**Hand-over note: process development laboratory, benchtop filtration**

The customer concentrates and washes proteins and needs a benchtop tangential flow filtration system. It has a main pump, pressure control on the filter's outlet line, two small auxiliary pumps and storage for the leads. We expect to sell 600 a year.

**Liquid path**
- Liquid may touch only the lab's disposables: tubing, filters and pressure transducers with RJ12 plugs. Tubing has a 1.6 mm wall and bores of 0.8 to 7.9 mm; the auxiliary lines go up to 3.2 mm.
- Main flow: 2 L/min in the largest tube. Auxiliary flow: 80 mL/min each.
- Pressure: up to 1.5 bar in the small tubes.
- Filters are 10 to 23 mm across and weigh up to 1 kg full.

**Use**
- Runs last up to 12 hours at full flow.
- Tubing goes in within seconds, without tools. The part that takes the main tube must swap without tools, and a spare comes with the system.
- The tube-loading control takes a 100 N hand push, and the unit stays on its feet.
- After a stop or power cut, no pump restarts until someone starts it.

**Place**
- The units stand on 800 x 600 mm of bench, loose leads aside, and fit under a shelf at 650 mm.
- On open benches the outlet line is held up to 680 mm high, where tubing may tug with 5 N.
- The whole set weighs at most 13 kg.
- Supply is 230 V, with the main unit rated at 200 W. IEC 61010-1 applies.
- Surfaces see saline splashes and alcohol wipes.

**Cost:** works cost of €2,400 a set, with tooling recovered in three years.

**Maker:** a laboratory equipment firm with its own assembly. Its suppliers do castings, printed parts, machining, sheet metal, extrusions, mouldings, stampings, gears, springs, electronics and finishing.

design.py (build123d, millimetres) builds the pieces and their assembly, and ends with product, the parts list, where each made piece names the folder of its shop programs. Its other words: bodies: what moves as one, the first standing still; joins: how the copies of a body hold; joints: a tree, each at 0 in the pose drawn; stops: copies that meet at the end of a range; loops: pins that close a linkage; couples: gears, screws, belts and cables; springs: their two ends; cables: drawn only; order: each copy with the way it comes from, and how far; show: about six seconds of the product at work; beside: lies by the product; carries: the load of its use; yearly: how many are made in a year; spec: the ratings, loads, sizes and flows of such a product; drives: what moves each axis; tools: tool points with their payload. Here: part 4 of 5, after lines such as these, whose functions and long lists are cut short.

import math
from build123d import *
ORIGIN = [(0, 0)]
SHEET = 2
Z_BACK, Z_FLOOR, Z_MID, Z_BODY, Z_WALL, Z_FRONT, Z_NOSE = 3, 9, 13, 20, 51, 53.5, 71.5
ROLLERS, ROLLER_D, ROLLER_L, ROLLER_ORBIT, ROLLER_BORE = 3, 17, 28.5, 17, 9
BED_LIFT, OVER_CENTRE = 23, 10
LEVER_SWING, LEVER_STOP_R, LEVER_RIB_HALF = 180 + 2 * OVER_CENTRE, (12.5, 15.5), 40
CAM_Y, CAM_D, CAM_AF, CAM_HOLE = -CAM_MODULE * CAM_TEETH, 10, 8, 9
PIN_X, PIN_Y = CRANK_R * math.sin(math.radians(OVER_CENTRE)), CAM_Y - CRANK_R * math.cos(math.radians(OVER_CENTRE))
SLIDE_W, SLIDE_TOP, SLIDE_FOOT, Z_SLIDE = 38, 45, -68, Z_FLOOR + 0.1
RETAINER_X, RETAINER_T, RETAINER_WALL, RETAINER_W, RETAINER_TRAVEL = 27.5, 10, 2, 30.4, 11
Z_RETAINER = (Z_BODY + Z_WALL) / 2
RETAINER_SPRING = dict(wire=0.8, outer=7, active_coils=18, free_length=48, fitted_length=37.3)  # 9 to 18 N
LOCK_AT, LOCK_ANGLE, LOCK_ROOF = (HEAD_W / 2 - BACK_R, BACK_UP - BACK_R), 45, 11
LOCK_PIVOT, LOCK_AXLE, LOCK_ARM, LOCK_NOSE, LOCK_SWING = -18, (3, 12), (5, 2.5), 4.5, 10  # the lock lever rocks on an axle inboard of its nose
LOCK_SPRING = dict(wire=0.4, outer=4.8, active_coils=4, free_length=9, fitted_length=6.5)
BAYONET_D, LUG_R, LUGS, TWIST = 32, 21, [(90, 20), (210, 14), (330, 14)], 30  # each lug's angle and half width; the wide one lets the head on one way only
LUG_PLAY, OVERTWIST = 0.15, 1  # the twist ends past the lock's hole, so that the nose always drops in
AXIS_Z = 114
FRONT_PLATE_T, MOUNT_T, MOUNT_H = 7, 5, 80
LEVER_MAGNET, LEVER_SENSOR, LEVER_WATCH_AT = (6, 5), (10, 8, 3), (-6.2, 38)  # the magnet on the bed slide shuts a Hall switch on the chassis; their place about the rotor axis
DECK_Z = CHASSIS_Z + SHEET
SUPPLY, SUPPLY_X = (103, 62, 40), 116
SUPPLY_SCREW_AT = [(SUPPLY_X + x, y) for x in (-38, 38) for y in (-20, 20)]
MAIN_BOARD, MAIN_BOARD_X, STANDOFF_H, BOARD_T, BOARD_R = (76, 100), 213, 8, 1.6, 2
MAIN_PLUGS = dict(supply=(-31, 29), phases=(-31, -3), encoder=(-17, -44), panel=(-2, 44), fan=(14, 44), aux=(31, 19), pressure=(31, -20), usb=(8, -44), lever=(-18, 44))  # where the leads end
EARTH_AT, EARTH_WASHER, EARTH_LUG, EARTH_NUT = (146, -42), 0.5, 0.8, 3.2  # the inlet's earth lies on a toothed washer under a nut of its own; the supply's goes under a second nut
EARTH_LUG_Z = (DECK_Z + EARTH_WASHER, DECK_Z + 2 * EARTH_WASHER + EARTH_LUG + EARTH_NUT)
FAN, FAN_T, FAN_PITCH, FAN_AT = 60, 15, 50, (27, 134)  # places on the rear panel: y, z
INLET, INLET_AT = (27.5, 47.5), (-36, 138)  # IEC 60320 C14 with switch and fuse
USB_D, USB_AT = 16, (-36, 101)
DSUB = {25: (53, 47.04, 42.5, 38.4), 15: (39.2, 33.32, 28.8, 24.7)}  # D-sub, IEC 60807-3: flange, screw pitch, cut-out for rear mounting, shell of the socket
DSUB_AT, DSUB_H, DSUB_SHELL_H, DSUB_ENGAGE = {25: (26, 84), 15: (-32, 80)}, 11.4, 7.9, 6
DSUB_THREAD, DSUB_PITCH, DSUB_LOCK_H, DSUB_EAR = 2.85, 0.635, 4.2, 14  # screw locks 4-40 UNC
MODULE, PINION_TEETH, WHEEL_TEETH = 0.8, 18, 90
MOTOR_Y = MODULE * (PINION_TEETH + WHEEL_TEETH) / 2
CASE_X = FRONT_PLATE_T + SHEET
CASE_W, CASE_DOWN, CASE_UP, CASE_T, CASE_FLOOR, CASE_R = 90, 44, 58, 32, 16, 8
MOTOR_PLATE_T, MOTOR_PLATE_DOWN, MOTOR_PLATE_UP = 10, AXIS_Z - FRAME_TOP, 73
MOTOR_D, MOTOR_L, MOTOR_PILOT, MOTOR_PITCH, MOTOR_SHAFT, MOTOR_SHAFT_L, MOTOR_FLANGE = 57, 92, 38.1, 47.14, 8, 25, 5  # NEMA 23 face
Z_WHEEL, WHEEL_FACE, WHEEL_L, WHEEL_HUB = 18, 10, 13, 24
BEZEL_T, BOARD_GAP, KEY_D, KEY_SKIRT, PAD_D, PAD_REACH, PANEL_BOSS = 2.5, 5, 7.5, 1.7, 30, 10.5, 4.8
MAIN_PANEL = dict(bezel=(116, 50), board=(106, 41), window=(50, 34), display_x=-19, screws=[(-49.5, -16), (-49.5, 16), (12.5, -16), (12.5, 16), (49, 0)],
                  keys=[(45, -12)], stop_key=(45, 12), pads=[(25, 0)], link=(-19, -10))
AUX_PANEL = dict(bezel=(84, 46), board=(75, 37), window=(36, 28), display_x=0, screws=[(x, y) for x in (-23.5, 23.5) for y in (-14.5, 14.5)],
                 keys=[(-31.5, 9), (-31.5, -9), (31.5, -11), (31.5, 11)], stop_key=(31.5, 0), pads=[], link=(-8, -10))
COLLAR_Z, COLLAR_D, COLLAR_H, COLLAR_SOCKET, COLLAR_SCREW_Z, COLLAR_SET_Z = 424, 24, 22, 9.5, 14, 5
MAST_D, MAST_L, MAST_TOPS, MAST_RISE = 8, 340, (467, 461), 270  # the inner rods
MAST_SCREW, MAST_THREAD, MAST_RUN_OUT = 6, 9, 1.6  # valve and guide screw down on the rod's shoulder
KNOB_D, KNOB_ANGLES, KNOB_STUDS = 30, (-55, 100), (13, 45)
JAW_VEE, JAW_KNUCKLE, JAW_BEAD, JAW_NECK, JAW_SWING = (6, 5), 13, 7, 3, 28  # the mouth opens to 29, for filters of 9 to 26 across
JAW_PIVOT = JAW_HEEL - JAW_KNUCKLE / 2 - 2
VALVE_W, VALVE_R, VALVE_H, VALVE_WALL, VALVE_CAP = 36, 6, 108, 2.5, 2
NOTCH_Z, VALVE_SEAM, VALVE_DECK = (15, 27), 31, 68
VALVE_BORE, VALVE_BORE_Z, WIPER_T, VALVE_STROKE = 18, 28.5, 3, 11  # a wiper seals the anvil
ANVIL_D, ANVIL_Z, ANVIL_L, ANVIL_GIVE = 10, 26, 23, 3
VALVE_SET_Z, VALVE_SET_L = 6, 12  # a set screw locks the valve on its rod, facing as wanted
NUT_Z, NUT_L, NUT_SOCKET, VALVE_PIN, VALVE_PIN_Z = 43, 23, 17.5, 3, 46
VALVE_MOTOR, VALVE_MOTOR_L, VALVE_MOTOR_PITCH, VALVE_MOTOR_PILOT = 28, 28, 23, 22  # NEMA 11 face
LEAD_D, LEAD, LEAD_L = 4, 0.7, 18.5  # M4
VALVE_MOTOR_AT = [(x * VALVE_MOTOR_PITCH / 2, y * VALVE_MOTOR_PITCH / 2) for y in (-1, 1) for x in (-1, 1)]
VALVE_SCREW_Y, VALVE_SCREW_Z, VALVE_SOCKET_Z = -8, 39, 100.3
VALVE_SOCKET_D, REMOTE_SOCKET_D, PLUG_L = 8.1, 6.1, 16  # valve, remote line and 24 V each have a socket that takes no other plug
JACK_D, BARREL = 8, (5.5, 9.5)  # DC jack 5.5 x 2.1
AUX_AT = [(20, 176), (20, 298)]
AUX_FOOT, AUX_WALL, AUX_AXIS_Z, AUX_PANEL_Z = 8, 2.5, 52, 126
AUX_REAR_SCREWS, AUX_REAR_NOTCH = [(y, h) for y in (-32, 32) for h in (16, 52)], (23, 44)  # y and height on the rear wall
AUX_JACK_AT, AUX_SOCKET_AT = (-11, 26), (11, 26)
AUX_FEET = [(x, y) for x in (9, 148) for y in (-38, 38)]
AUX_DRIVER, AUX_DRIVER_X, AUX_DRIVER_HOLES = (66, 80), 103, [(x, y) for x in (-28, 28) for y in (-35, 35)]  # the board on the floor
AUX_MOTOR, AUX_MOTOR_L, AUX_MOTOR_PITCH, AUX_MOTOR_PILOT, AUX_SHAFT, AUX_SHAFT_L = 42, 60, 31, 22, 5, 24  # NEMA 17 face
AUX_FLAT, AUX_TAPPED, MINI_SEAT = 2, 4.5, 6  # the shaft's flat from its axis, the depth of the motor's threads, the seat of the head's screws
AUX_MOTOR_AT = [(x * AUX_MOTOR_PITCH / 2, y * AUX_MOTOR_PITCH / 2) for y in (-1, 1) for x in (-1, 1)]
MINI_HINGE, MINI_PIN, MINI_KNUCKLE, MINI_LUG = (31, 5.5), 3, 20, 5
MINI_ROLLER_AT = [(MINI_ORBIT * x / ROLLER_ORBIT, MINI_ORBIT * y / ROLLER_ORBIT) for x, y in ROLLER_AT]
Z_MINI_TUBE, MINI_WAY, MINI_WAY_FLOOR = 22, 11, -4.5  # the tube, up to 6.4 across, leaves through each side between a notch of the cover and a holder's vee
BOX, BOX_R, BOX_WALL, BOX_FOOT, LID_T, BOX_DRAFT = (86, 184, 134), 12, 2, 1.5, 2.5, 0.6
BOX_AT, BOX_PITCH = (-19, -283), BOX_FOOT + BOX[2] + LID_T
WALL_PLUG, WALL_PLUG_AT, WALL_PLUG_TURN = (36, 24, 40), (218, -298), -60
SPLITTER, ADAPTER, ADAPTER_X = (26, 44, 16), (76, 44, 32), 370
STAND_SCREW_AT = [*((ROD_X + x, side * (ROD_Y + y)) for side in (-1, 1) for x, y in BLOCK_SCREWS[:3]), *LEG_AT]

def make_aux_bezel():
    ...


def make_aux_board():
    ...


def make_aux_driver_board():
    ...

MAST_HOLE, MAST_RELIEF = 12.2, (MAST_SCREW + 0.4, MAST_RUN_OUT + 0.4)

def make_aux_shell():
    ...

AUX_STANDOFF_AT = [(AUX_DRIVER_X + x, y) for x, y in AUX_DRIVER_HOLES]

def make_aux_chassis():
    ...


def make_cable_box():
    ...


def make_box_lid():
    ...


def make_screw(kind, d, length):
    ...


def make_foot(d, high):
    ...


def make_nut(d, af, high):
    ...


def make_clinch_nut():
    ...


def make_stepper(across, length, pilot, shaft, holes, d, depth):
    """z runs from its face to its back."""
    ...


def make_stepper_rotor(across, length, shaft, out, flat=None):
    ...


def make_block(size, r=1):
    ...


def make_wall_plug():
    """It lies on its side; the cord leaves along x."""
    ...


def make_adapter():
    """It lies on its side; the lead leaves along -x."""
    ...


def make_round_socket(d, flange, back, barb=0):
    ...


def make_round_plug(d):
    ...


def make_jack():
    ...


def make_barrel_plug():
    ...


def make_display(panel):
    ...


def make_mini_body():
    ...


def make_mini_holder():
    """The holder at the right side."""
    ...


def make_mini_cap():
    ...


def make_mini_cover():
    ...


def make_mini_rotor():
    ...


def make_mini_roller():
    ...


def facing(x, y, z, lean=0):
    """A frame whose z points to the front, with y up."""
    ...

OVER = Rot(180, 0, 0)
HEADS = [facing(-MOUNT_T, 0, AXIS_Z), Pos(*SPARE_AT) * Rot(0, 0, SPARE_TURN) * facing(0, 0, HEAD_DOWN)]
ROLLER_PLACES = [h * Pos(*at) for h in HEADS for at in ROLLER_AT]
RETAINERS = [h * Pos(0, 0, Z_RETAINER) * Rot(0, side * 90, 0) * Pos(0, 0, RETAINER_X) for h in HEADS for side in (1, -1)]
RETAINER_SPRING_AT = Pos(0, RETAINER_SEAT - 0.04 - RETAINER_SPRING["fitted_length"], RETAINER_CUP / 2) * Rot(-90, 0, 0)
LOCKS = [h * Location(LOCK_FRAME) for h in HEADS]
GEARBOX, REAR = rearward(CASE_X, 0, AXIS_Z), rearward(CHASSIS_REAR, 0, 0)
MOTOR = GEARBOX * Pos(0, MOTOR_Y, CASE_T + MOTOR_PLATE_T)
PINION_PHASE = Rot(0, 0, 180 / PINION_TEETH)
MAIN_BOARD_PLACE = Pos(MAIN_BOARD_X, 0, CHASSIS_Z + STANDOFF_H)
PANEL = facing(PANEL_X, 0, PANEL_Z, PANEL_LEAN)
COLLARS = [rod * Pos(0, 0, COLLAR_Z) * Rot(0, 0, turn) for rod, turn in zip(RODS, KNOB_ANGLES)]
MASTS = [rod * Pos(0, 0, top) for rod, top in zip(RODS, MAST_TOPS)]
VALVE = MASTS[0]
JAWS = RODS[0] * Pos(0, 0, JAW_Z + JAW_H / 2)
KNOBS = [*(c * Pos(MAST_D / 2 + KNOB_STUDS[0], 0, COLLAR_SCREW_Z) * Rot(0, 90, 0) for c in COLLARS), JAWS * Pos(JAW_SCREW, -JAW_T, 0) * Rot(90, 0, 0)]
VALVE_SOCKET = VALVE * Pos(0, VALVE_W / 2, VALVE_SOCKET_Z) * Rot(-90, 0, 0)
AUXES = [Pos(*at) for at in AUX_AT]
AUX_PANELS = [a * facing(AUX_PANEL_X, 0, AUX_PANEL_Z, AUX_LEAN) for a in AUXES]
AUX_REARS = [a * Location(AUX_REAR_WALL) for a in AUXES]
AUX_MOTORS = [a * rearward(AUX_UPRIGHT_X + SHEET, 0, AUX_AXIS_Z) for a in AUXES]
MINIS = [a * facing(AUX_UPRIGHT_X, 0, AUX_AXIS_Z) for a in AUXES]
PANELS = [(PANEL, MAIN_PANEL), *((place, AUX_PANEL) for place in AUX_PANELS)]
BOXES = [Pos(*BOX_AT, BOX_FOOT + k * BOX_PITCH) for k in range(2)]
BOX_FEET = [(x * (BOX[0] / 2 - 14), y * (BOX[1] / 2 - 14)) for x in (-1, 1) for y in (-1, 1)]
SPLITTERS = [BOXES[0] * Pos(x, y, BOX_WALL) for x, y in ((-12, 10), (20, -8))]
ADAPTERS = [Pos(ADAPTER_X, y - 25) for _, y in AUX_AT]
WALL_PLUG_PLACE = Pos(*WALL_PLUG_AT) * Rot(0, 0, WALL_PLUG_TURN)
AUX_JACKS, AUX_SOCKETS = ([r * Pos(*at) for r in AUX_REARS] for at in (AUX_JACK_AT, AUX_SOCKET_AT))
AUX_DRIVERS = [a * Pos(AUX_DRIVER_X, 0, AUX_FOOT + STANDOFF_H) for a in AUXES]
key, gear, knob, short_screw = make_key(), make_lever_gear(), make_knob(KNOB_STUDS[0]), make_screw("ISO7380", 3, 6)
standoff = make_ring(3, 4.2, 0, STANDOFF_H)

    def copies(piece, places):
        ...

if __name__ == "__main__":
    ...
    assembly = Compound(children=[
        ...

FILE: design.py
        VALVE * Pos(0, 0, VALVE_DECK) * make_stepper(VALVE_MOTOR, VALVE_MOTOR_L, VALVE_MOTOR_PILOT, LEAD_D, VALVE_MOTOR_AT, 2.7, VALVE_MOTOR_L),  # Valve motor-1
        VALVE * Pos(0, 0, VALVE_DECK) * make_stepper_rotor(VALVE_MOTOR, VALVE_MOTOR_L, LEAD_D, LEAD_L),  # Lead screw-1
        *copies(make_screw("ISO4762", 2.5, 35), [VALVE * Pos(*at, VALVE_DECK + VALVE_MOTOR_L) for at in VALVE_MOTOR_AT]),  # Valve motor screw
        VALVE_SOCKET * make_round_socket(VALVE_SOCKET_D + 0.06, 10, 9),  # Valve socket-1
        VALVE_SOCKET * make_round_plug(VALVE_SOCKET_D + 0.12),  # Valve plug-1
        *copies(make_aux_chassis(), AUXES),  # Aux chassis
        *copies(make_aux_shell(), AUXES),  # Aux shell
        *copies(make_foot(16, AUX_FOOT), [a * Pos(*at, AUX_FOOT) for a in AUXES for at in AUX_FEET]),  # Aux foot
        *copies(make_clinch_nut(), [r * Pos(*at, -SHEET) * OVER for r in AUX_REARS for at in AUX_REAR_SCREWS]),  # Clinch nut
        *copies(make_screw("ISO7380", 3, 8), [r * Pos(*at, AUX_WALL) for r in AUX_REARS for at in AUX_REAR_SCREWS]),  # Aux shell screw
        *copies(make_aux_bezel(), AUX_PANELS),  # Aux bezel
        *copies(make_aux_board(), [place * Pos(0, 0, -BOARD_GAP - BOARD_T) for place in AUX_PANELS]),  # Aux board
        *copies(standoff, [a * Pos(*at, AUX_FOOT) for a in AUXES for at in AUX_STANDOFF_AT]),  # Aux standoff
        *copies(make_aux_driver_board(), AUX_DRIVERS),  # Aux driver board
        *copies(short_screw, [place * Pos(*at, BOARD_T) for place in AUX_DRIVERS for at in AUX_DRIVER_HOLES]),  # Aux driver screw
        *copies(make_jack(), AUX_JACKS),  # Aux jack
        *copies(make_nut(JACK_D, 13, 4), [place * Pos(0, 0, -SHEET) * OVER for place in AUX_JACKS]),  # Jack nut
        *copies(make_barrel_plug(), AUX_JACKS),  # Barrel plug
        *copies(make_round_socket(REMOTE_SOCKET_D + 0.06, 8, 9), AUX_SOCKETS),  # Remote socket
        *copies(make_round_plug(REMOTE_SOCKET_D + 0.12), AUX_SOCKETS),  # Remote plug
        *copies(make_display(AUX_PANEL), [place * Pos(0, 0, -BOARD_GAP) for place in AUX_PANELS]),  # Aux display
        *copies(make_stepper(AUX_MOTOR, AUX_MOTOR_L, AUX_MOTOR_PILOT, AUX_SHAFT, AUX_MOTOR_AT, 3, AUX_TAPPED), AUX_MOTORS),  # Aux motor
        *copies(make_stepper_rotor(AUX_MOTOR, AUX_MOTOR_L, AUX_SHAFT, AUX_SHAFT_L, AUX_FLAT), AUX_MOTORS),  # Aux motor rotor
        *copies(make_screw("ISO7045", 3, 6), [m * Pos(*at) for m in MINIS for at in AUX_MOTOR_AT[2:]]),  # Aux motor screw
        *copies(make_mini_body(), MINIS),  # Mini head body
        *copies(make_mini_cap(), MINIS),  # Mini head cap
        *copies(make_mini_cover(), MINIS),  # Mini head cover
        *copies(make_mini_rotor(), MINIS),  # Mini head rotor
        *copies(make_mini_roller(), [m * Pos(*at) for m in MINIS for at in MINI_ROLLER_AT]),  # Mini head roller
        *copies(make_mini_holder(), [m * Pos(0, 0, Z_MINI_TUBE) * Rot(0, turn, 0) * Pos(0, 0, -Z_MINI_TUBE) for m in MINIS for turn in (0, 180)]),  # Mini head holder
        *copies(make_screw("ISO4762", 3, 12), [m * Pos(*at, MINI_SEAT) for m in MINIS for at in AUX_MOTOR_AT[:2]]),  # Mini head screw
        *copies(make_cable_box(), BOXES),  # Cable box
        *copies(make_box_lid(), [b * Pos(0, 0, BOX[2]) for b in BOXES]),  # Box lid
        *copies(make_foot(10, BOX_FOOT), [b * Pos(*at) for b in BOXES for at in BOX_FEET]),  # Box foot
        SPLITTERS[0] * make_block(SPLITTER, 4),  # Auxiliary splitter-1
        SPLITTERS[1] * make_block(SPLITTER, 4),  # Transducer hub-1
        *copies(make_adapter(), ADAPTERS),  # Aux adapter
        WALL_PLUG_PLACE * make_wall_plug(),  # Wall plug-1
    ])


# ---------------------------------------------------------------- the product


def made(folder, material, finish, **more):
    return {"folder": folder, "material": material, "finish": finish, **more}


def bought(name, finish=None, material=None, grams=None, **more):
    return {"bought": name, **{k: v for k, v in dict(finish=finish, material=material, grams=grams).items() if v}, **more}


def tapped(d, pitch, places, z0, z1):
    return [{"male": False, "d": d, "pitch": pitch, "from": [x, y, z0], "to": [x, y, z1]} for x, y in places]


def stud(d, pitch, z0, z1):
    return [{"male": True, "d": d, "pitch": pitch, "from": [0, 0, z0], "to": [0, 0, z1]}]


WHITE, CREAM, ORANGE, RED_ORANGE, BLACK = "#e9e8e4 plastic", "#e4e1d6 plastic", "#ea6a10 plastic", "#ee4a0c plastic", "#17171a plastic"
ANODISED, ALUMINIUM, STAINLESS, CASE_STEEL = "#1b1b1f anodised", "aluminium 6061-T6", "stainless steel 303", "case-hardening steel 16MnCr5"
MOTOR_NAME = "brushless motor NEMA 23, 24 V 100 W, 3000 rpm, 0.32 N m, 0.065 N m/A, with Hall sensors, encoder and thermal switch; shaft 8, cross-drilled 2 to order"
VALVE_MOTOR_NAME = "stepper motor NEMA 11, 24 V 0.67 A, 0.045 N m, with rolled lead screw M4 x 0.7, coated with PTFE, and thrust bearings"
AUX_MOTOR_NAME = "stepper motor NEMA 17, 24 V 1.5 A, 0.65 N m, shaft 5 with flat"
MINI_NAME = "three-roller peristaltic pump head with flip cover and over-centre catch"
FAN_NAME, KNOB_NAME = "fan 60 x 15, 24 V 1.5 W", "star knob 30 with M6 stud and cap"

PIECES = {
    "Chassis": made("chassis", "aluminium 5052-H32", "aluminium"),
    "Frame": made("frame", ALUMINIUM, "aluminium"),
    "Drive base": made("drive_base", "ABS V0", ORANGE),
    "Drive shell": made("drive_shell", "ABS V0", WHITE),
    "Handle": made("handle", "ABS V0", WHITE),
    "Post": made("post", ALUMINIUM, "aluminium"),
    "Rod block": made("rod_block", ALUMINIUM, "#ea6a10 paint"),
    "Rear leg": made("rear_leg", ALUMINIUM, ANODISED),
    "Front plate": made("front_plate", "ABS V0", ORANGE),
    "Mounting plate": made("mounting_plate", "PA6-GF30", RED_ORANGE),
    "Gear case": made("gear_case", ALUMINIUM, "aluminium"),
    "Motor plate": made("motor_plate", ALUMINIUM, "aluminium"),
    "Output shaft": made("output_shaft", STAINLESS, "stainless steel"),
    "Gear wheel": made("gear_wheel", "steel C45", "steel"),
    "Pinion": made("pinion", CASE_STEEL, "steel"),
    "Main board": made("main_board", "FR4", "green plastic"),
    "Panel board": made("panel_board", "FR4", "green plastic"),
    "Bezel": made("bezel", "ABS V0", "#aaa9a2 plastic"),
    "Key": made("key", "silicone", "#5b9bd5 plastic"),
    "Stop key": made("key", "silicone", "#dc2a22 plastic"),
    "Arrow pad": made("arrow_pad", "silicone", "#5b9bd5 plastic"),
    "Head rear cover": made("head_rear_cover", "PP-GF30", CREAM),
    "Head back": made("head_back", "PP-GF30", CREAM),
    "Mid plate": made("mid_plate", "PP-GF30", RED_ORANGE),
    "Head body": made("head_body", "PP-GF30", RED_ORANGE),
    "Head front": made("head_front", "PP-GF30", RED_ORANGE),
    "Lock lever": made("lock_lever", "PA6-GF30", BLACK),
    "Lock spring": made("lock_spring", "stainless steel 304", "stainless steel"),
    "Rotor shaft": made("rotor_shaft", STAINLESS, "stainless steel"),
    "Rotor disc": made("rotor_disc", "stainless steel 304", "stainless steel"),
    "Roller pin": made("roller_pin", STAINLESS, "stainless steel"),
    "Roller": made("roller", STAINLESS, "stainless steel"),
    "Tube bed": made("tube_bed", "PPS-GF40", CREAM),
    "Bed slide": made("bed_slide", "stainless steel 304", "stainless steel"),
    "Gap eccentric": made("gap_eccentric", STAINLESS, "stainless steel"),
    "Camshaft": made("camshaft", STAINLESS, "stainless steel"),
    "Crank": made("crank", "stainless steel 304", "stainless steel"),
    "Cam gear": made("lever_gear", "PA6-GF30", WHITE),
    "Lever gear": made("lever_gear", "PA6-GF30", WHITE),
    "Loading lever": made("loading_lever", "PA6-GF30", WHITE),
    "Tube retainer": made("tube_retainer", "PA6-GF30", BLACK),
    "Retainer spring": made("retainer_spring", "stainless steel 304", "stainless steel"),
    "Rod tube": made("rod_tube", ALUMINIUM, ANODISED),
    "Collar": made("collar", ALUMINIUM, ANODISED),
    "Inner rod": made("inner_rod", STAINLESS, "stainless steel", threads=stud(MAST_SCREW, 1, MAST_RUN_OUT, MAST_THREAD)),
    "Tube guide": made("tube_guide", ALUMINIUM, ANODISED, threads=tapped(MAST_SCREW, 1, ORIGIN, MAST_RELIEF[1], 10.5)),
    "Fixed jaw": made("fixed_jaw", "aluminium 6063-T6", ANODISED),
    "Loose jaw": made("loose_jaw", "aluminium 6063-T6", ANODISED),
    "Valve body": made("valve_body", ALUMINIUM, ANODISED, threads=tapped(MAST_SCREW, 1, ORIGIN, MAST_RELIEF[1], 10.5)),
    "Valve sleeve": made("valve_sleeve", "aluminium 6063-T6", ANODISED),
    "Valve cap": made("valve_cap", "ABS", BLACK),
    "Valve nut": made("valve_nut", "acetal (POM)", WHITE),
    "Anvil": made("anvil", "acetal (POM)", WHITE),
    "Valve spring": made("valve_spring", "stainless steel 304", "stainless steel"),
    "Aux chassis": made("aux_chassis", "steel DC01", "#1b1b1f paint"),
    "Aux shell": made("aux_shell", "ABS", WHITE),
    "Aux bezel": made("aux_bezel", "ABS", "#c4c2bc plastic"),
    "Aux board": made("aux_board", "FR4", "green plastic"),
    "Aux driver board": made("aux_driver_board", "FR4", "green plastic"),
    "Cable box": made("cable_box", "ABS", "#dedbd3 plastic"),
    "Box lid": made("box_lid", "ABS", "#e6e4dc plastic"),
    # The machine screws of gearbox, heads, valve and motors, and the inner rods' threads, are set with thread locker
    **{name: bought(size) for name, size in {
        "Post screw": "ISO7380 M4x12", "Post seal": "ORING 5x1.5", "Handle screw": "ISO7045 M4x16", "Drive foot": "FOOT 20x3", "Stand screw": "ISO4762 M5x25", "Mounting screw": "ISO7045 M4x20",
        "Case screw": "ISO7380 M4x12", "Plate screw": "ISO4762 M4x20", "Case dowel": "ISO2338 4x12", "Pinion pin": "ISO2338 2x12", "Motor screw": "ISO4762 M4x12",
        "Output bearing inner": "BEARING 6902", "Output bearing outer": "BEARING 6902", "Standoff": "STANDOFF M3x8", "Supply screw": "ISO7380 M3x6",
        "Main board screw": "ISO7380 M3x6", "Earth stud": "STUD M4x15", "Earth nut": "ISO4032 M4", "Panel screw": "TAPPING 2.2x6.5",
        "Head insert": "INSERT M3x5.7", "Head dowel": "ISO2338 4x20", "Tie screw": "ISO4762 M3x55", "Cover screw": "TAPPING 2.9x9.5", "Rotor bearing inner": "BEARING 6800", "Rotor bearing outer": "BEARING 6800",
        "Roller bearing inner": "BEARING 685", "Roller bearing outer": "BEARING 685", "Bed screw": "TAPPING 3.5x16", "Crank pin": "ISO2338 5x6", "Cam screw": "ISO7380 M3x6",
        "Lever screw": "TAPPING 2.9x9.5", "Rod set screw": "ISO4026 M6x12", "Collar set screw": "ISO4026 M4x6", "Jaw screw": "ISO4762 M4x20",
        "Sleeve screw": "ISO10642 M3x6", "Keeper pin": "ISO2338 3x18", "Valve motor screw": "ISO4762 M2.5x35",
        "Aux standoff": "STANDOFF M3x8", "Aux driver screw": "ISO7380 M3x6", "Aux jack": "JACK 5.5x2.1", "Jack nut": "ISO4035 M8x1",
        "Aux foot": "FOOT 16x8", "Clinch nut": "CLINCH M3", "Aux shell screw": "ISO7380 M3x8", "Aux motor screw": "ISO7045 M3x6", "Mini head screw": "ISO4762 M3x12", "Box foot": "FOOT 10x1.5"}.items()},
    "Front screw": bought("TAPPING 2.9x9.5", "blackened steel"),
    "Bed magnet": bought("neodymium magnet N42, 6 x 5, magnetised along its axis, epoxy-coated", BLACK, "steel", 1),
    "Lever sensor": bought("Hall switch in flat housing, 5 V, shuts at 4 mT and opens at 3 mT", BLACK, "PBT", 1),
    "Warning label": bought("printed polycarbonate label 36 x 100, self-adhesive: After a power cut, open the loading lever before you pull off a tube", "#f2c500 plastic", "PC", 1.3),
    "Fan screw": bought("thread-forming fan screw 5 x 12", "zinc steel", "steel", 2, threads=stud(5, -1.6, 0, -12)),
    "Spacer sleeve": bought("spacer sleeve 5.3 x 8 x 5", "stainless steel", "stainless steel", 1.1),
    "Spring pin": bought("headed pin ISO 2341 A 5 x 24", "stainless steel", "stainless steel", 4.5),
    "Preload washer": bought("wave washer for ball bearings, 22 x 27.5, free height 2.2, 40 N", "steel", "spring steel", 0.5),
    "Valve pin": bought("grooved pin ISO 8740 3 x 22, steel, zinc plated", "zinc steel", "steel", 1.2),
    "Shaft seal": bought("radial lip seal 15 x 24 x 5", "black rubber", "rubber NBR", 3),
    "Parallel key": bought("parallel key DIN 6885 A 5 x 5 x 10", "steel", "steel", 2),
    "Shim ring": bought("shim ring DIN 988 15 x 21 x 1", "steel", "steel", 1.3),
    "Motor stator": bought(MOTOR_NAME, "black paint", "steel", 950),
    "Motor rotor": bought(MOTOR_NAME, "steel", "steel", 280),
    "Power supply": bought("enclosed power supply, 90 to 264 V in, 24 V 8.4 A 200 W out, 12.6 A for 3 s, with overload and thermal cut-out", "aluminium", "aluminium", 330,
                           threads=tapped(3, 0.5, [(x - SUPPLY_X, y) for x, y in SUPPLY_SCREW_AT], 0, 6)),
    "Earth lug": bought("crimped ring terminal M4, earth", "tin", "copper", 0.3),
    "Earth washer": bought("toothed lock washer DIN 6797 A 4.3", "zinc steel", "steel", 0.1),
    "Fan frame": bought(FAN_NAME, BLACK, "PBT", 25),
    "Fan impeller": bought(FAN_NAME, BLACK, "PBT", 15),
    "Mains inlet": bought("IEC C14 snap-in inlet with two-pole switch and 5 x 20 fuse T3.15 A, 250 V", BLACK, "PA6", 35),
    "Mains plug": bought("IEC C13 cord set, 250 V 10 A", BLACK, "PVC", 40),
    "Wall plug": bought("earthed plug of the cord set, moulded on, 250 V 10 A", BLACK, "PVC", 45),
    "Aux adapter": bought("plug-in power supply, 100 to 240 V in, 24 V 2 A out", BLACK, "PC", 170),
    "Auxiliary splitter": bought("moulded cable splitter, one lead to three, with two sockets for scales", BLACK, "PVC", 25),
    "Transducer hub": bought("moulded connector hub, three RJ12 sockets for the single-use pressure transducers", BLACK, "PVC", 25),
    "USB socket": bought("USB B panel socket, snap-in", BLACK, "PA6", 10),
    "Auxiliary socket": bought("D-sub socket, 25 pins", "zinc steel", "steel", 14, threads=tapped(DSUB_THREAD, DSUB_PITCH, [(side * DSUB[25][1] / 2, 0) for side in (-1, 1)], -SHEET, -SHEET - 4)),
    "Transducer socket": bought("D-sub socket, 15 pins", "zinc steel", "steel", 10, threads=tapped(DSUB_THREAD, DSUB_PITCH, [(side * DSUB[15][1] / 2, 0) for side in (-1, 1)], -SHEET, -SHEET - 4)),
    "Screw lock": bought("D-sub screw lock 4-40 UNC", "nickel", "brass", 0.7, threads=stud(DSUB_THREAD, DSUB_PITCH, 0, -SHEET - 4) + tapped(DSUB_THREAD, DSUB_PITCH, ORIGIN, DSUB_LOCK_H, 0.4)),
    "Thumb screw": bought("knurled thumb screw 4-40 UNC of a D-sub hood", "nickel", "steel", 3, threads=stud(DSUB_THREAD, DSUB_PITCH, 1, 7)),
    "Auxiliary plug": bought("D-sub plug with hood, 25 pins", BLACK, "ABS", 35),
    "Transducer plug": bought("D-sub plug with hood, 15 pins", BLACK, "ABS", 25),
    "Display": bought("graphic LCD 128 x 64, I2C, blue backlight, 5 V 60 mA", "#3a3af5 plastic", "glass", 22),
    "Aux display": bought("graphic LCD 96 x 64, I2C, 5 V 40 mA", "#4a4d66 plastic", "glass", 12),
    "Wave washer": bought("wave washer 14.4 x 19, free height 1.2", "stainless steel", "stainless spring steel 301", 0.3),
    "Collar knob": bought(KNOB_NAME, BLACK, "PA6", 14, threads=stud(6, 1, 0, -KNOB_STUDS[0])),
    "Clamp knob": bought(KNOB_NAME, BLACK, "PA6", 16, threads=stud(6, 1, 0, -KNOB_STUDS[1])),
    "Knob cap": bought(KNOB_NAME, RED_ORANGE, "PA6", 0.5),
    "Anvil wiper": bought("wiper seal 10 x 18 x 3, metal cased", "black rubber", "rubber EPDM", 0.5),
    "Valve set screw": bought("set screw M4 x 12 with nylon tip", "stainless steel", "stainless steel", 0.9, threads=stud(4, 0.7, 0, -VALVE_SET_L)),
    "Home sensor": bought("inductive proximity sensor, miniature, shielded for flush mounting, 5 V, senses steel at 2 mm", BLACK, "PBT", 2),
    "Valve motor": bought(VALVE_MOTOR_NAME, "black paint", "steel", 80),
    "Lead screw": bought(VALVE_MOTOR_NAME, "stainless steel", "stainless steel", 20, threads=stud(LEAD_D, LEAD, -2, -LEAD_L)),
    "Valve socket": bought("keyed round panel socket 8, 8 poles, with knurled press-in housing, 30 V 1.5 A", "zinc steel", "brass", 3),
    "Valve plug": bought("keyed round snap-in plug 8, 8 poles, 30 V 1.5 A", BLACK, "PVC", 5),
    "Remote socket": bought("keyed round panel socket 6, 3 poles, with knurled press-in housing, 30 V 1 A", "zinc steel", "brass", 2),
    "Remote plug": bought("keyed round snap-in plug 6, 3 poles, 30 V 1 A", BLACK, "PVC", 4),
    "Barrel plug": bought("DC plug 5.5 x 2.1, moulded on the adapter's lead, 24 V 3 A", BLACK, "PVC", 5),
    "Aux motor": bought(AUX_MOTOR_NAME, "black paint", "steel", 390, threads=tapped(3, 0.5, AUX_MOTOR_AT, 0, AUX_TAPPED)),
    "Aux motor rotor": bought(AUX_MOTOR_NAME, "steel", "steel", 110),
    "Mini head body": bought(MINI_NAME, "#26252a plastic", "PPS", 60),
    "Mini head cap": bought(MINI_NAME, WHITE, "PP", 3),
    "Mini head cover": bought(MINI_NAME, CREAM, "PP", 30),
    "Mini head rotor": bought(MINI_NAME, "#26252a plastic", "PPS", 15),
    "Mini head roller": bought(MINI_NAME, "stainless steel", "stainless steel", 10),
    "Mini head holder": bought(MINI_NAME, "#b9b6ad plastic", "PP", 1),
}

FRONT, BACK, UP, DOWN = [-1, 0, 0], [1, 0, 0], [0, 0, 1], [0, 0, -1]
PUMP_RATIO = WHEEL_TEETH / PINION_TEETH


def of(name, k=1, each=1):
    """The copies of a piece in the k-th unit, which has so many of them."""
    return [f"{name}-{(k - 1) * each + i + 1}" for i in range(each)]


def at(place, *point):
    return [round(v, 3) for v in (place * Pos(*point)).position]


def way(place, *direction):
    return [round(v, 5) for v in (place * Pos(*direction)).position - place.position]


def put(copies, direction=None, travel=40, **more):
    copies = [copies] if isinstance(copies, str) else copies
    return {"put": copies, **({"from": direction, "travel": travel} if direction else {}), **more}


def hinge(name, on, moves, point, axis=FRONT, **more):
    return {"name": name, "type": "hinge", "on": on, "moves": moves, "at": point, "axis": axis, **more}


def slide(name, on, moves, point, axis, travel, **more):
    return {"name": name, "type": "slide", "on": on, "moves": moves, "at": point, "axis": axis, "range": travel, **more}


def bearing(name, n):
    return [f"{name} bearing inner-{n}", f"{name} bearing outer-{n}"]


bodies = {"frame": ["Chassis-1"]}
joins, joints, stops, loops, couples, springs, order = [], [], [], [], [], [], []

for k, h in enumerate(HEADS, 1):
    one = lambda name: f"{name}-{k}"
    head, rotor, rear, front = f"head {k}" if k == 1 else "frame", f"rotor {k}", 2 * k - 1, 2 * k
    fore, aft = way(h, 0, 0, 1), way(h, 0, 0, -1)
    bodies.setdefault(head, []).extend([*map(one, ("Head rear cover", "Head back", "Mid plate", "Head body", "Head front", "Lock spring", "Wave washer")), *of("Head insert", k, 4), *of("Tie screw", k, 4),
                                        *of("Cover screw", k, 2), *of("Front screw", k, 2), *of("Head dowel", k, 2), *of("Rotor bearing outer", k, 2), *of("Retainer spring", k, 2), *of("Spring pin", k, 2)])
    bodies[rotor] = [one("Rotor shaft"), *of("Rotor disc", k, 2), *of("Rotor bearing inner", k, 2), *of("Roller pin", k, ROLLERS), *of("Roller bearing inner", k, 2 * ROLLERS)]
    bodies[f"lever {k}"] = [*map(one, ("Loading lever", "Lever gear", "Lever screw"))]
    bodies[f"cam {k}"] = [*map(one, ("Camshaft", "Crank", "Crank pin", "Cam gear", "Cam screw"))]
    bodies[f"bed {k}"] = [one("Tube bed"), one("Bed slide"), one("Gap eccentric"), one("Bed magnet"), *of("Bed screw", k, 2)]
    bodies[f"lock {k}"] = [one("Lock lever")]
    joins += [[insert, one("Head front"), "press"] for insert in of("Head insert", k, 4)]  # melted in by their knurls, which are not drawn
    joins += [[f"Rotor bearing outer-{rear}", one("Head back"), "press"], [f"Rotor bearing outer-{front}", one("Head body"), "press"], [one("Crank pin"), one("Crank"), "press"]]
    joins += [[pin, disc, "press"] for pin in (one("Rotor shaft"), *of("Roller pin", k, ROLLERS)) for disc in of("Rotor disc", k, 2)]
    joins += [[one("Bed magnet"), one("Bed slide"), "glue"], [one("Camshaft"), one("Crank"), "press"], *([dowel, one("Head body"), "press"] for dowel in of("Head dowel", k, 2))]
    if k == 1:
        joints.append(hinge("bayonet", "frame", head, at(h, 0, 0, 0), range=[-TWIST, OVERTWIST], after={"lock 1": LOCK_SWING}, holds_by=["Lock lever-1", "Mounting plate-1"]))
        stops += [{"joint": "bayonet", "at": end, "between": ["Head back-1", "Mounting plate-1"]} for end in (-TWIST, OVERTWIST)]
    joints += [
        hinge("rotor" if k == 1 else "spare rotor", "frame", rotor, at(h, 0, 0, Z_RETAINER), fore),
        hinge(f"lever {k}", head, f"lever {k}", at(h, 0, 0, Z_NOSE), fore, range=[0, LEVER_SWING], holds_by=[one("Wave washer"), one("Lever gear")]),
        hinge(f"cam {k}", head, f"cam {k}", at(h, 0, CAM_Y, Z_RETAINER), fore),
        slide(f"bed {k}", head, f"bed {k}", at(h, 0, 0, Z_SLIDE), UP, [-0.2, BED_LIFT + 0.2]),
        hinge(f"lock {k}", head, f"lock {k}", at(LOCKS[k - 1], LOCK_PIVOT, 0, Z_BACK), way(LOCKS[k - 1], 0, -1, 0), range=[0, LOCK_SWING]),
    ]
    couples.append({"follows": f"cam {k}", "drive": f"lever {k}", "ratio": -1, "between": [one("Cam gear"), one("Lever gear")]})
    loops.append({"between": [f"bed {k}", f"cam {k}"], "type": "slot", "at": at(h, PIN_X, PIN_Y, Z_SLIDE), "axis": fore, "along": way(h, -1, 0, 0)})
    stops += [{"joint": f"lever {k}", "at": end, "between": [one("Loading lever"), one("Head front")]} for end in (0, LEVER_SWING)]
    stops += [{"joint": f"lock {k}", "at": end, "between": [one("Lock lever"), one(piece)]} for end, piece in ((0, "Head rear cover"), (LOCK_SWING, "Head back"))]
    springs.append({"copy": one("Lock spring"), "from": [f"lock {k}", at(h, *LOCK_AT, LOCK_ROOF - LOCK_SPRING["fitted_length"])], "to": [head, at(h, *LOCK_AT, LOCK_ROOF)]})
    for n in (rear, front):
        name, seat = f"retainer {n}", RETAINERS[n - 1] * RETAINER_SPRING_AT
        bodies[name] = [f"Tube retainer-{n}"]
        joints.append(slide(name, head, name, at(seat, 0, 0, 0), DOWN, [0, RETAINER_TRAVEL]))
        stops += [{"joint": name, "at": end, "between": [f"Tube retainer-{n}", one("Head body")]} for end in (0, RETAINER_TRAVEL)]
        springs.append({"copy": f"Retainer spring-{n}", "from": [head, at(seat, 0, 0, 0)], "to": [name, at(seat, 0, 0, RETAINER_SPRING["fitted_length"])]})
        order.append({"group": name, "steps": [put(f"Tube retainer-{n}"), put(f"Retainer spring-{n}", DOWN), put(f"Spring pin-{n}", DOWN)]})
    rollers = range(ROLLERS * (k - 1) + 1, ROLLERS * k + 1)
    for n in rollers:
        bodies[f"roller {n}"] = [f"Roller-{n}", *of("Roller bearing outer", n, 2)]
        joints.append(hinge(f"roller {n}", rotor, f"roller {n}", at(ROLLER_PLACES[n - 1], 0, 0, Z_RETAINER), fore))
        joins += [[ring, f"Roller-{n}", "press"] for ring in of("Roller bearing outer", n, 2)]
        order.append({"group": f"roller {n}", "steps": [put(f"Roller-{n}"), put(bearing("Roller", 2 * n - 1), aft, 10), put(f"Roller pin-{n}", fore), put(bearing("Roller", 2 * n), fore, 12)]})
    order += [
        {"group": rotor, "steps": [put(f"Rotor disc-{rear}"), put(one("Rotor shaft"), fore), *(put(f"@roller {n}", fore) for n in rollers), put(f"Rotor disc-{front}", fore, 15)]},
        {"group": f"front {k}", "steps": [put(one("Head front")), put(of("Head insert", k, 4), aft, 10), put(one("Loading lever"), fore, 20), put(one("Wave washer"), aft, 20),
                                          put(one("Lever gear"), aft, 20), put(one("Lever screw"), aft, 20)]},
        {"group": f"bed {k}", "steps": [put(one("Tube bed")), put(one("Gap eccentric"), aft, 10), put(one("Bed slide"), aft, 10), put(of("Bed screw", k, 2), aft, 20)]},
        {"group": f"crank {k}", "steps": [put(one("Crank")), put(one("Crank pin"), aft, 10), put(one("Camshaft"), fore, 10)]},
        {"group": f"back {k}", "steps": [put(one("Head back")), put(bearing("Rotor", rear), fore, 15), put(one("Lock spring"), aft, 15), put(one("Lock lever"), aft, 15),
                                         put(one("Head rear cover"), aft, 15), put(of("Cover screw", k, 2), aft, 15)]},
        {"group": f"head {k}", "steps": [put(one("Head body")), put(bearing("Rotor", front), aft), put(of("Head dowel", k, 2), aft, 15), put(f"@retainer {rear}", aft), put(f"@retainer {front}", aft),
                                         put(one("Mid plate"), aft, 15), put(f"@crank {k}", aft, 60), put(one("Cam gear"), fore, 15),
                                         put(one("Cam screw"), fore, 15), put(f"@{rotor}", aft, 60), put(f"@bed {k}", aft, 70), put(f"@back {k}", aft),
                                         put(f"@front {k}", fore, 25), put(of("Tie screw", k, 4), aft, 60), put(of("Front screw", k, 2), fore, 25),
                                         put(one("Bed magnet"), aft, 15)]},
    ]

# The drive. The tang of the head's shaft floats in the output shaft's slot
bodies["output"] = ["Output shaft-1", "Parallel key-1", "Gear wheel-1", "Shim ring-1", *of("Output bearing inner", 1, 2)]
bodies["motor"] = ["Motor rotor-1", "Pinion-1", "Pinion pin-1"]
bodies["fan"] = ["Fan impeller-1"]
joints += [hinge("pump", "frame", "output", at(GEARBOX, 0, 0, Z_WHEEL)), hinge("motor", "frame", "motor", at(MOTOR, 0, 0, 0)), hinge("fan", "frame", "fan", at(REAR, *FAN_AT, -10))]
couples += [{"follows": "motor", "drive": "pump", "ratio": -PUMP_RATIO, "between": ["Pinion-1", "Gear wheel-1"]},
            {"follows": "rotor", "drive": "pump", "ratio": 1, "between": ["Rotor shaft-1", "Output shaft-1"]}]
joins += [[a, b, "press"] for a, b in (("Output bearing outer-1", "Gear case-1"), ("Shaft seal-1", "Gear case-1"), ("Pinion pin-1", "Pinion-1"), ("Earth stud-1", "Chassis-1"))]
# Plugs without screws are held by their contacts' springs and come out by hand
joins += [["Mains plug-1", "Mains inlet-1", "press"], ["Valve plug-1", "Valve socket-1", "press"]]
joins += [[f"{a}-{k}", f"{b}-{k}", "press"] for a, b in (("Remote plug", "Remote socket"), ("Barrel plug", "Aux jack")) for k in (1, 2)]
joins += [[dowel, "Gear case-1", "press"] for dowel in of("Case dowel", 1, 2)] + [[standoff, "Chassis-1", "press"] for standoff in of("Standoff", 1, 4)]
joins += [["Lever sensor-1", "Chassis-1", "glue"], ["Warning label-1", "Drive shell-1", "glue"]]
joins += [["Mains inlet-1", "Chassis-1", "snap"], ["USB socket-1", "Chassis-1", "snap"], ["Bezel-1", "Drive shell-1", "glue"], ["Display-1", "Panel board-1", "solder"]]
joins += [[foot, on, "glue"] for foot, on in zip(of("Drive foot", 1, 4), of("Rod block", 1, 2) + of("Rear leg", 1, 2))]


def panel_steps(k, bezel_copy, board, display):
    place, panel = PANELS[k - 1]
    inward = way(place, 0, 0, -1)
    first_key, first_screw = (sum(len(p[part]) for _, p in PANELS[:k - 1]) for part in ("keys", "screws"))
    return [{"group": f"board {k}", "steps": [put(board), put(display, way(place, 0, 0, 1), 10)]},
            {"group": f"panel {k}", "steps": [put(bezel_copy), put([*(f"Key-{first_key + i + 1}" for i in range(len(panel["keys"]))), f"Stop key-{k}", *of("Arrow pad", k, len(panel["pads"]))], inward, 15),
                                              put(f"@board {k}", inward, 15), put([f"Panel screw-{first_screw + i + 1}" for i in range(len(panel["screws"]))], inward, 15)]}]

order += [
    {"group": "output", "steps": [put("Output shaft-1"), put("Parallel key-1", [0, 1, 0], 10), put("Gear wheel-1", BACK), put("Shim ring-1", BACK, 15)]},
    {"group": "motor", "steps": [put(["Motor stator-1", "Motor rotor-1"]), put("Pinion-1", FRONT, 30), put("Pinion pin-1", way(MOTOR * PINION_PHASE, 1, 0, 0), 20)]},
    {"group": "gearbox", "steps": [put("Gear case-1"), put(bearing("Output", 1), BACK), put("Shaft seal-1", FRONT, 15), put(of("Case dowel", 1, 2), BACK, 15), put("@output", BACK, 60),
                                   put(bearing("Output", 2), BACK, 15), put("Preload washer-1", BACK, 15), put("Motor plate-1", BACK, 15), put(of("Plate screw", 1, 4), BACK, 25),
                                   put("@motor", BACK), put(of("Motor screw", 1, 4), BACK, 20)]},
    *panel_steps(1, "Bezel-1", "Panel board-1", "Display-1"),
    {"group": "shell", "steps": [put("Drive shell-1"), put("@panel 1", FRONT, 20)]},
    put("Chassis-1"), put([*of("Standoff", 1, 4), "Earth stud-1"], DOWN, 15), put("Earth washer-1", UP, 15),
    *(put(copy, UP, 15) for k in (1, 2) for copy in (f"Earth lug-{k}", f"Earth washer-{k + 1}", f"Earth nut-{k}")),
    put("Power supply-1", UP), put(of("Supply screw", 1, 4), DOWN, 10), put("Main board-1", UP), put(of("Main board screw", 1, 4), UP, 10),
    put(["Fan frame-1", "Fan impeller-1"], FRONT, 20), put(of("Fan screw", 1, 4), BACK, 15), put(["Mains inlet-1", "USB socket-1"], BACK),
    put(["Auxiliary socket-1", "Transducer socket-1"], FRONT, 8), put(of("Screw lock", 1, 4), BACK, 10),
    put(of("Post", 1, 2), UP, 10), put(of("Post screw", 1, 2), DOWN, 15), put("Frame-1", UP, 220), put("Drive base-1", DOWN, 15), put(of("Spacer sleeve", 1, len(STAND_SCREW_AT)), DOWN, 10),
    put(of("Rod block", 1, 2) + of("Rear leg", 1, 2), DOWN, 10), put(of("Stand screw", 1, len(STAND_SCREW_AT)), UP, 30), put(of("Drive foot", 1, 4), DOWN, 10),
    put("@gearbox", path=[[12, 0, 0], [0, 0, 200]]), put(of("Case screw", 1, 4), FRONT, 15), put([f"Stand screw-{len(STAND_SCREW_AT) + n}" for n in (1, 2)], DOWN, 30),
    put("Lever sensor-1", FRONT, 15),
    put(of("Post seal", 1, 2), UP, 10), put("@shell", UP, 220), put("Handle-1", UP, 30), put(of("Handle screw", 1, 2), UP), put("Warning label-1", UP, 10),
    put("Front plate-1", FRONT, 15), put("Mounting plate-1", FRONT, 20), put(of("Mounting screw", 1, 4), FRONT, 25),
    put("@head 1", FRONT, 25, turn={"at": at(HEADS[0], 0, 0, 0), "axis": FRONT, "angle": -TWIST}),
    put(["Mains plug-1", "Auxiliary plug-1", "Transducer plug-1"], BACK, 25), put(of("Thumb screw", 1, 4), BACK, 20),
]

# The stand and the valve
bodies["mast 1"] = ["Inner rod-1", "Valve body-1", "Valve sleeve-1", "Valve cap-1", *of("Sleeve screw", 1, 2), "Anvil wiper-1", "Home sensor-1", "Valve motor-1", *of("Valve motor screw", 1, 4),
                    "Valve socket-1", "Valve plug-1", *of("Keeper pin", 1, 2), "Valve set screw-1"]
bodies["mast 2"] = ["Inner rod-2", "Tube guide-1"]
bodies.update({"valve nut": ["Valve nut-1", "Valve pin-1", "Valve spring-1"], "anvil": ["Anvil-1"], "lead screw": ["Lead screw-1"]})
for k, (mast, top, knob_place) in enumerate(zip(MASTS, ("Valve body-1", "Tube guide-1"), KNOBS), 1):
    drop = COLLAR_Z + COLLAR_H - MAST_TOPS[k - 1]
    bodies[f"knob {k}"] = [f"Collar knob-{k}", f"Knob cap-{k}"]
    joints += [{"name": f"knob {k}", "type": "screw", "on": "frame", "moves": f"knob {k}", "at": at(knob_place, 0, 0, 0), "axis": way(knob_place, 0, 0, 1), "pitch": 1, "range": [0, 360 * 9.5], "comes_out": True},
               slide(f"mast {k}", "frame", f"mast {k}", at(mast, 0, 0, 0), UP, [drop, MAST_RISE], after={f"knob {k}": 360}, comes_out=True, holds_by=[f"Collar knob-{k}", f"Inner rod-{k}"])]
    stops += [{"joint": f"mast {k}", "at": drop, "between": [top, f"Collar-{k}"]}, {"joint": f"knob {k}", "at": 0, "between": [f"Collar knob-{k}", f"Inner rod-{k}"]}]
bodies.update({"loose jaw": ["Loose jaw-1"], "clamp knob": ["Clamp knob-1", "Knob cap-3"]})
joints += [{"name": "clamp knob", "type": "screw", "on": "frame", "moves": "clamp knob", "at": at(KNOBS[2], 0, 0, 0), "axis": way(KNOBS[2], 0, 0, 1), "pitch": 1, "range": [0, 360 * 32], "comes_out": True},
           hinge("clamp", "frame", "loose jaw", at(JAWS, JAW_PIVOT, 0, 0), UP, range=[0, JAW_SWING], after={"clamp knob": 360 * 24}, holds_by=["Clamp knob-1", "Loose jaw-1"])]
stops += [{"joint": "clamp knob", "at": 0, "between": ["Clamp knob-1", "Loose jaw-1"]}, *({"joint": "clamp", "at": end, "between": ["Loose jaw-1", "Fixed jaw-1"]} for end in (0, JAW_SWING))]
joints += [slide("valve", "mast 1", "valve nut", at(VALVE, 0, 0, NUT_Z), DOWN, [0, VALVE_STROKE]), hinge("lead screw", "mast 1", "lead screw", at(VALVE, 0, 0, VALVE_DECK), UP),
           slide("anvil", "valve nut", "anvil", at(VALVE, 0, 0, ANVIL_Z), UP, [0, ANVIL_GIVE], after={"valve": VALVE_STROKE / 2})]
couples.append({"follows": "lead screw", "drive": "valve", "ratio": 360 / LEAD, "between": ["Lead screw-1", "Valve nut-1"]})
stops += [{"joint": "valve", "at": end, "between": ["Valve pin-1", "Valve body-1"]} for end in (0, VALVE_STROKE)]
stops += [{"joint": "anvil", "at": end, "between": ["Valve pin-1", "Anvil-1"]} for end in (0, ANVIL_GIVE)]
springs.append({"copy": "Valve spring-1", "from": ["anvil", at(VALVE, 0, 0, ANVIL_Z + ANVIL_L)], "to": ["valve nut", at(VALVE, 0, 0, NUT_Z + NUT_SOCKET)]})
joins += [["Valve pin-1", "Valve nut-1", "press"], ["Anvil wiper-1", "Valve body-1", "press"], ["Valve cap-1", "Valve sleeve-1", "glue"], ["Home sensor-1", "Valve body-1", "glue"],
          ["Valve socket-1", "Valve sleeve-1", "press"], ["Fixed jaw-1", "Rod tube-1", "clamp"], *([pin, "Valve body-1", "press"] for pin in of("Keeper pin", 1, 2))]
order += [
    {"group": "plunger", "steps": [put("Anvil-1"), put("Anvil wiper-1", UP, 25), put("Valve spring-1", UP, 20), put("Valve nut-1", UP, 20)]},
    {"group": "valve", "steps": [put("Valve body-1"), put(of("Keeper pin", 1, 2), DOWN, 20), put("@plunger", UP, 50), put("Valve pin-1", [0, 1, 0], 30), put("Home sensor-1", [0, 1, 0], 10),
                                 put(["Valve motor-1", "Lead screw-1"], UP, 25), put(of("Valve motor screw", 1, 4), UP), put("Valve sleeve-1", UP, 80), put("Sleeve screw-1", FRONT, 10),
                                 put("Sleeve screw-2", BACK, 10), put("Valve socket-1", [0, 1, 0], 15), put("Valve cap-1", UP, 10)]},
    put(of("Rod tube", 1, 2), UP), put("Rod set screw-1", [0, -1, 0], 15), put("Rod set screw-2", [0, 1, 0], 15), put("Fixed jaw-1", UP, 200), put(of("Collar", 1, 2), UP, 15), put(of("Inner rod", 1, 2), UP, MAST_L),
    *(put(f"Collar set screw-{k}", way(COLLARS[k - 1], -1, 0, 0), 10) for k in (1, 2)),
    *(put([f"Collar knob-{k}", f"Knob cap-{k}"], way(KNOBS[k - 1], 0, 0, 1), 20) for k in (1, 2)),
    put("Loose jaw-1", UP, 60), put(of("Jaw screw", 1, 2), [0, -1, 0], 25), put(["Clamp knob-1", "Knob cap-3"], [0, -1, 0], 50),
    put("Tube guide-1", UP, 15), put("@valve", UP, 15), put("Valve set screw-1", FRONT, 20), put("Valve plug-1", [0, 1, 0], 15),
]

# The auxiliary pumps. The catch of the bought head's cover and the springs of its tube holders lie inside it and are not drawn
for k, (mini, wall) in enumerate(zip(MINIS, AUX_REARS), 1):
    one = lambda name: f"{name}-{k}"
    outward, inward = way(wall, 0, 0, 1), way(wall, 0, 0, -1)
    bodies[f"aux rotor {k}"] = [one("Aux motor rotor"), one("Mini head rotor")]
    bodies[f"aux cover {k}"] = [one("Mini head cover")]
    joints += [hinge(f"aux pump {k}", "frame", f"aux rotor {k}", at(mini, 0, 0, 0)),
               hinge(f"aux cover {k}", "frame", f"aux cover {k}", at(mini, 0, *MINI_HINGE), [0, 1, 0], range=[0, 80], holds_by=[one("Mini head cover"), one("Mini head body")])]
    for n, spot in enumerate(MINI_ROLLER_AT, ROLLERS * (k - 1) + 1):
        bodies[f"aux roller {n}"] = [f"Mini head roller-{n}"]
        joints.append(hinge(f"aux roller {n}", f"aux rotor {k}", f"aux roller {n}", at(mini, *spot, Z_MINI_TUBE)))
    head = [*(one(f"Mini head {part}") for part in ("body", "cap", "cover", "rotor")), *of("Mini head roller", k, ROLLERS), *of("Mini head holder", k, 2)]
    joins += [[one("Aux bezel"), one("Aux shell"), "glue"], [one("Aux display"), one("Aux board"), "solder"]]
    joins += [[part, one("Aux chassis"), "press"] for part in (*of("Clinch nut", k, 4), *of("Aux standoff", k, 4), one("Remote socket"))] + [[foot, one("Aux chassis"), "glue"] for foot in of("Aux foot", k, 4)]
    order += [
        *panel_steps(k + 1, one("Aux bezel"), one("Aux board"), one("Aux display")),
        {"group": f"aux shell {k}", "steps": [put(one("Aux shell")), put(f"@panel {k + 1}", FRONT, 20)]},
        {"group": f"aux pump {k}", "steps": [put(one("Aux chassis")), put(of("Clinch nut", k, 4), inward, 10), put(of("Aux standoff", k, 4), DOWN, 15),
                                             put([one("Remote socket"), one("Aux jack")], outward, 20), put(one("Jack nut"), inward, 15),
                                             put(of("Aux foot", k, 4), DOWN, 10), put([one("Aux motor"), one("Aux motor rotor")], BACK, 30), put(of("Aux motor screw", k, 2), FRONT, 10),
                                             put(one("Aux driver board"), UP, 80), put(of("Aux driver screw", k, 4), UP, 10), put(f"@aux shell {k}", UP, 80), put(of("Aux shell screw", k, 4), outward, 15),
                                             put(head, FRONT, 30), put(of("Mini head screw", k, 2), FRONT, 50),
                                             put([one("Remote plug"), one("Barrel plug")], outward, 15)]},
        put(f"@aux pump {k}", UP, 200),
    ]

# The boxes and the spare head
for k in (1, 2):
    joins += [[foot, f"Cable box-{k}", "glue"] for foot in of("Box foot", k, 4)] + [[f"Box lid-{k}", f"Cable box-{k}", "rests"]]
    order += [{"group": f"box {k}", "steps": [put(f"Cable box-{k}"), put(of("Box foot", k, 4), DOWN, 10)]}, put(f"@box {k}", UP, 30)]
    order += [put(["Auxiliary splitter-1", "Transducer hub-1"], UP, 140)] * (k == 1) + [put(f"Box lid-{k}", UP, 30)]
joins += [[foot, "Box lid-1", "rests"] for foot in of("Box foot", 2, 4)]
joins += [[piece, "Cable box-1", "rests"] for piece in ("Auxiliary splitter-1", "Transducer hub-1")]
order += [put("@head 2", FRONT, 150), put(["Wall plug-1", *of("Aux adapter", 1, 2)], UP)]


def cable(d, finish, points, body="frame"):
    """A lead through the points; each is (x, y, z), or (body, (x, y, z)) where it rides on another body."""
    marks = [q if isinstance(q[0], str) else (body, q) for q in points]
    spots = [Vector(*q) for _, q in marks]
    steps = [(b - a).normalized() for a, b in zip(spots, spots[1:])]
    ways = [steps[0], *((u + v).normalized() for u, v in zip(steps, steps[1:])), steps[-1]]
    return {"d": d, "finish": finish, "through": [[on, list(q), [round(v, 3) for v in w]] for (on, q), w in zip(marks, ways)]}


def plug(name, shift=0, board=MAIN_BOARD_PLACE, plugs=MAIN_PLUGS):
    """The last two points of a lead that comes down on a board."""
    x, y = plugs[name]
    return [at(board, x, y + shift, BOARD_T + 24), at(board, x, y + shift, BOARD_T)]


def terminal(y):
    """The last two points of a lead to the power supply."""
    return [(SUPPLY_X + SUPPLY[0] / 2 - 6, y, DECK_Z + SUPPLY[2] + rise) for rise in (-2, -18)]


def behind(place, panel):
    """The first two points of a panel's lead."""
    return [at(place, *panel["link"], -BOARD_GAP - BOARD_T - depth) for depth in (0, 14)]


def at_splitter(k, end, shift=0):
    return [at(SPLITTERS[k], shift, end * (SPLITTER[1] / 2 + out), SPLITTER[2] / 2) for out in (20, 0)]


def on_rear(spot, *depths):
    return [at(REAR, *spot, z) for z in depths]


# Supply rails, and what they feed:
#   mains 90 to 264 V, 2.2 A: cord, inlet with switch and T3.15 A fuse, brown and blue wires to the power supply; earth to the chassis stud under a nut of its own, and from a second nut on to the supply
#   24 V, 8.4 A, and 12.6 A for 3 s, from the power supply by the red and black wires to J1 of the main board:
#       pump motor, 4.9 A, and 10 A at most: six MOSFETs Q1 to Q6 with the gate drivers U12 to U14, J2, phase cable.
#           At 10 A shunt R1, its amplifier U18 and comparator U10 start a fixed off-time of 50 us (U15, U16), so a stalled winding carries 10 A and takes 3 A from the supply
#       valve motor, 0.67 A a phase: switch Q11, bridges U3 and U4, J6, auxiliary socket, valve branch
#       fan, 0.06 A: J5, fan lead
#   12 V, 0.02 A, from U17 on the main board: the gate drivers U12 to U14
#   5 V, 0.5 A, from U1 on the main board:
#       Hall sensors, encoder and the motor's thermal switch: J3, encoder cable        display and keys: J4, panel cable        lever sensor: J9
#       home sensor, auxiliary pumps' start and hold lines, scales (U8): J6, auxiliary socket        transducers: amplifiers U5 to U7, converter U11, J7, transducer socket        computer: J8, USB socket
#   24 V, 2 A, to each auxiliary pump from an adapter of its own, J1 of its driver board: its motor, 1.5 A a phase, by switch Q1, bridges U3 and U4, J2; its 5 V from U1; its keys and display by J4
# While the lever sensor is open (track raised, head off or lead broken), latch U9 stays cleared and the start key can't set it.
# Stop: the red key, an open lever sensor, a broken panel lead, a hot motor, a hot bridge, 1.1 s at the current limit or a power cut clears latch U9, and only the start key sets it again; the controller can do neither.
#   Cleared, it turns off the pump's gate drivers at once, and by the hold line the Q1 of both auxiliary pumps. Each of these has such a latch for its own red key.
#   A timer keeps the valve's Q11 on for 6 s after each stop and each power-up, in which the controller opens and homes the valve; then that drive is cut too.
JACKET, GREY, EARTH = "black rubber", "grey plastic", "#7fb52c plastic"
MOTOR_TAIL = CASE_X + CASE_T + MOTOR_PLATE_T + MOTOR_L
SLOT_NEAR, SLOT_FAR = BOX_AT[1] - BOX[1] / 2, BOX_AT[1] + BOX[1] / 2
CABLES = [
    cable(2.4, "brown plastic", [*on_rear((INLET_AT[0] - 6, 150), -28, -44), (185, -25, 128), (166, -20, 112), *terminal(-20)]),
    cable(2.4, "blue plastic", [*on_rear((INLET_AT[0] + 6, 150), -28, -44), (187, -17, 126), (166, -12, 112), *terminal(-12)]),
    cable(2.4, EARTH, [*on_rear((INLET_AT[0], 124), -28, -42), (198, -55, 108), (172, -55, 86), (156, -50, 69), (EARTH_AT[0] + 4, EARTH_AT[1], EARTH_LUG_Z[0] + EARTH_LUG)]),
    cable(2.4, EARTH, [(EARTH_AT[0] - 4, EARTH_AT[1], EARTH_LUG_Z[1] + EARTH_LUG), (135, -42, 72), (141, -38, 96), (151, -24, 108), (159, -7, 107), *terminal(-4)]),
    cable(2.8, "red plastic", [*terminal(20)[::-1], (168, 24, 104), (177, 29, 102), *plug("supply", 2.5)]),
    cable(2.8, JACKET, [*terminal(12)[::-1], (168, 16, 104), (177, 23, 102), *plug("supply", -2.5)]),
    cable(5, JACKET, [(MOTOR_TAIL - 6, 0, AXIS_Z + MOTOR_Y - MOTOR_D / 2), (MOTOR_TAIL + 8, 2, 120), (167, 3, 116), (179, 0, 105), *plug("phases")]),
    cable(4, GREY, [(MOTOR_TAIL + 16, -8, 157), (175, -8, 157), (196, -12, 140), (198, -36, 106), *plug("encoder")]),
    # The panel leads hang in a loop, so that they are plugged with the shell held clear
    cable(4, GREY, [*behind(PANEL, MAIN_PANEL), (75, 40, 208), (110, 60, 192), (200, 62, 182), (222, 60, 160), (200, 60, 140), (120, 60, 140), (100, 58, 122), (120, 58, 104), (180, 57, 104), (203, 49, 102), *plug("panel")]),
    *(cable(1.4, colour, [at(REAR, FAN_AT[0] + 14 + y, FAN_AT[1] - FAN / 2, -14), (244, 43 + y, 99), (233, 44 + y, 99), *plug("fan", y)]) for colour, y in (("red plastic", 1), (JACKET, -1))),
    cable(1.3, GREY, [*on_rear(DSUB_AT[25], -11, -13), (246, 24, 81), (244, 20, 72), plug("aux")[1]]),  # ribbon cables
    cable(1.3, GREY, [*on_rear(DSUB_AT[15], -11, -13), (246, -29, 78), (244, -22, 71), plug("pressure")[1]]),
    cable(3.5, JACKET, [*on_rear(USB_AT, -18, -28), (224, -42, 96), *plug("usb")]),
    # The lever sensor's lead runs inside the front plate, and round the chassis's edge to the rear
    cable(1.3, GREY, [at(facing(FRONT_PLATE_T, 0, AXIS_Z), LEVER_WATCH_AT[0] - LEVER_SENSOR[0] / 2, LEVER_WATCH_AT[1], LEVER_SENSOR[2] / 2), (5, 30, 150), (5, 44, 130), (5.5, 47.6, 106), (13, 48.4, 90),
                      (30, 49, 84), (60, 50, 84), (140, 54, 86), (178, 54, 92), *plug("lever")]),
    # Outside: the mains cord, and the two branched cables, whose slack lies behind the boxes and in the lower one
    cable(7, JACKET, [*on_rear((INLET_AT[0], INLET_AT[1] - 13), 42, 60), (354, -41, 112), (368, -58, 70), (352, -105, 8), (285, -180, 4), (232, -240, 12), (246, -300, 20), (278, -365, 4), (292, -440, 4), (272, -492, 4),
                      (238, -470, 4), (254, -400, 4), *(at(WALL_PLUG_PLACE, WALL_PLUG[2] + x, 0, WALL_PLUG[1] / 2) for x in (22, 0))]),
    cable(7, JACKET, [*on_rear(DSUB_AT[25], 40, 56), (344, 19, 74), (352, -8, 42), (328, -70, 6), (240, -185, 4), (160, -280, 4), (160, -345, 4), (196, -412, 4), (222, -468, 4), (198, -505, 4), (168, -465, 4),
                      (146, -380, 4), (128, -322, 4), (88, -316, 10), (48, -346, 4), (34, -384, 4), (6, -394, 24), (BOX_AT[0], SLOT_NEAR, 44), *at_splitter(0, -1)]),
    cable(5, JACKET, [*on_rear(DSUB_AT[15], 40, 52), (333, -38, 71), (334, -60, 40), (296, -108, 3), (200, -205, 3), (100, -285, 3), (62, -342, 3), (46, -380, 3), (16, -394, 3), (-10, -390, 15),
                      (BOX_AT[0], SLOT_NEAR, 29), *at_splitter(1, -1)]),
    # The auxiliary cable branches in the lower box: to the valve, up behind its rod, and to the two pumps
    # The valve's branch draws its slack from the box as the rod rises; the coil in the box is not drawn
    cable(4, JACKET, [*at_splitter(0, 1, -6)[::-1], (BOX_AT[0], SLOT_FAR, 44), (0, -168, 36), (60, -128, 10), (84, -96, 40), (62, -92, 150), (55, -84, 250), (51, -70, 320), (48, -52, 400),
                      ("mast 1", at(VALVE, 28, 46, 40)), ("mast 1", at(VALVE, 18, 50, VALVE_SOCKET_Z - 10)), ("mast 1", at(VALVE_SOCKET, 0, 0, PLUG_L))]),
    *(cable(4, JACKET, [*at_splitter(0, 1, 6 * k)[::-1], (BOX_AT[0], SLOT_FAR, 28 + 5 * k), (10, -172, 20), (100, -150 - 6 * k, 3), (250 + 8 * k, -100, 3), (290 + 8 * k, 40, 3),
                        (270, y - 30, 12), *(at(wall, *AUX_SOCKET_AT, PLUG_L + z) for z in (20, 0))]) for k, (wall, (_, y)) in enumerate(zip(AUX_REARS, AUX_AT))),
    *(cable(3.5, JACKET, [*(at(wall, *AUX_JACK_AT, PLUG_L + z) for z in (0, 20)), *(at(adapter, -ADAPTER[0] / 2 - x, 0, 12) for x in (25, 0))]) for wall, adapter in zip(AUX_REARS, ADAPTERS)),
    # In the valve
    cable(1.6, GREY, [at(VALVE, *q) for q in ((0, 0, VALVE_DECK + VALVE_MOTOR_L), (0, 1, VALVE_SOCKET_Z - 1.2), (0, VALVE_W / 2 - 9, VALVE_SOCKET_Z))], "mast 1"),
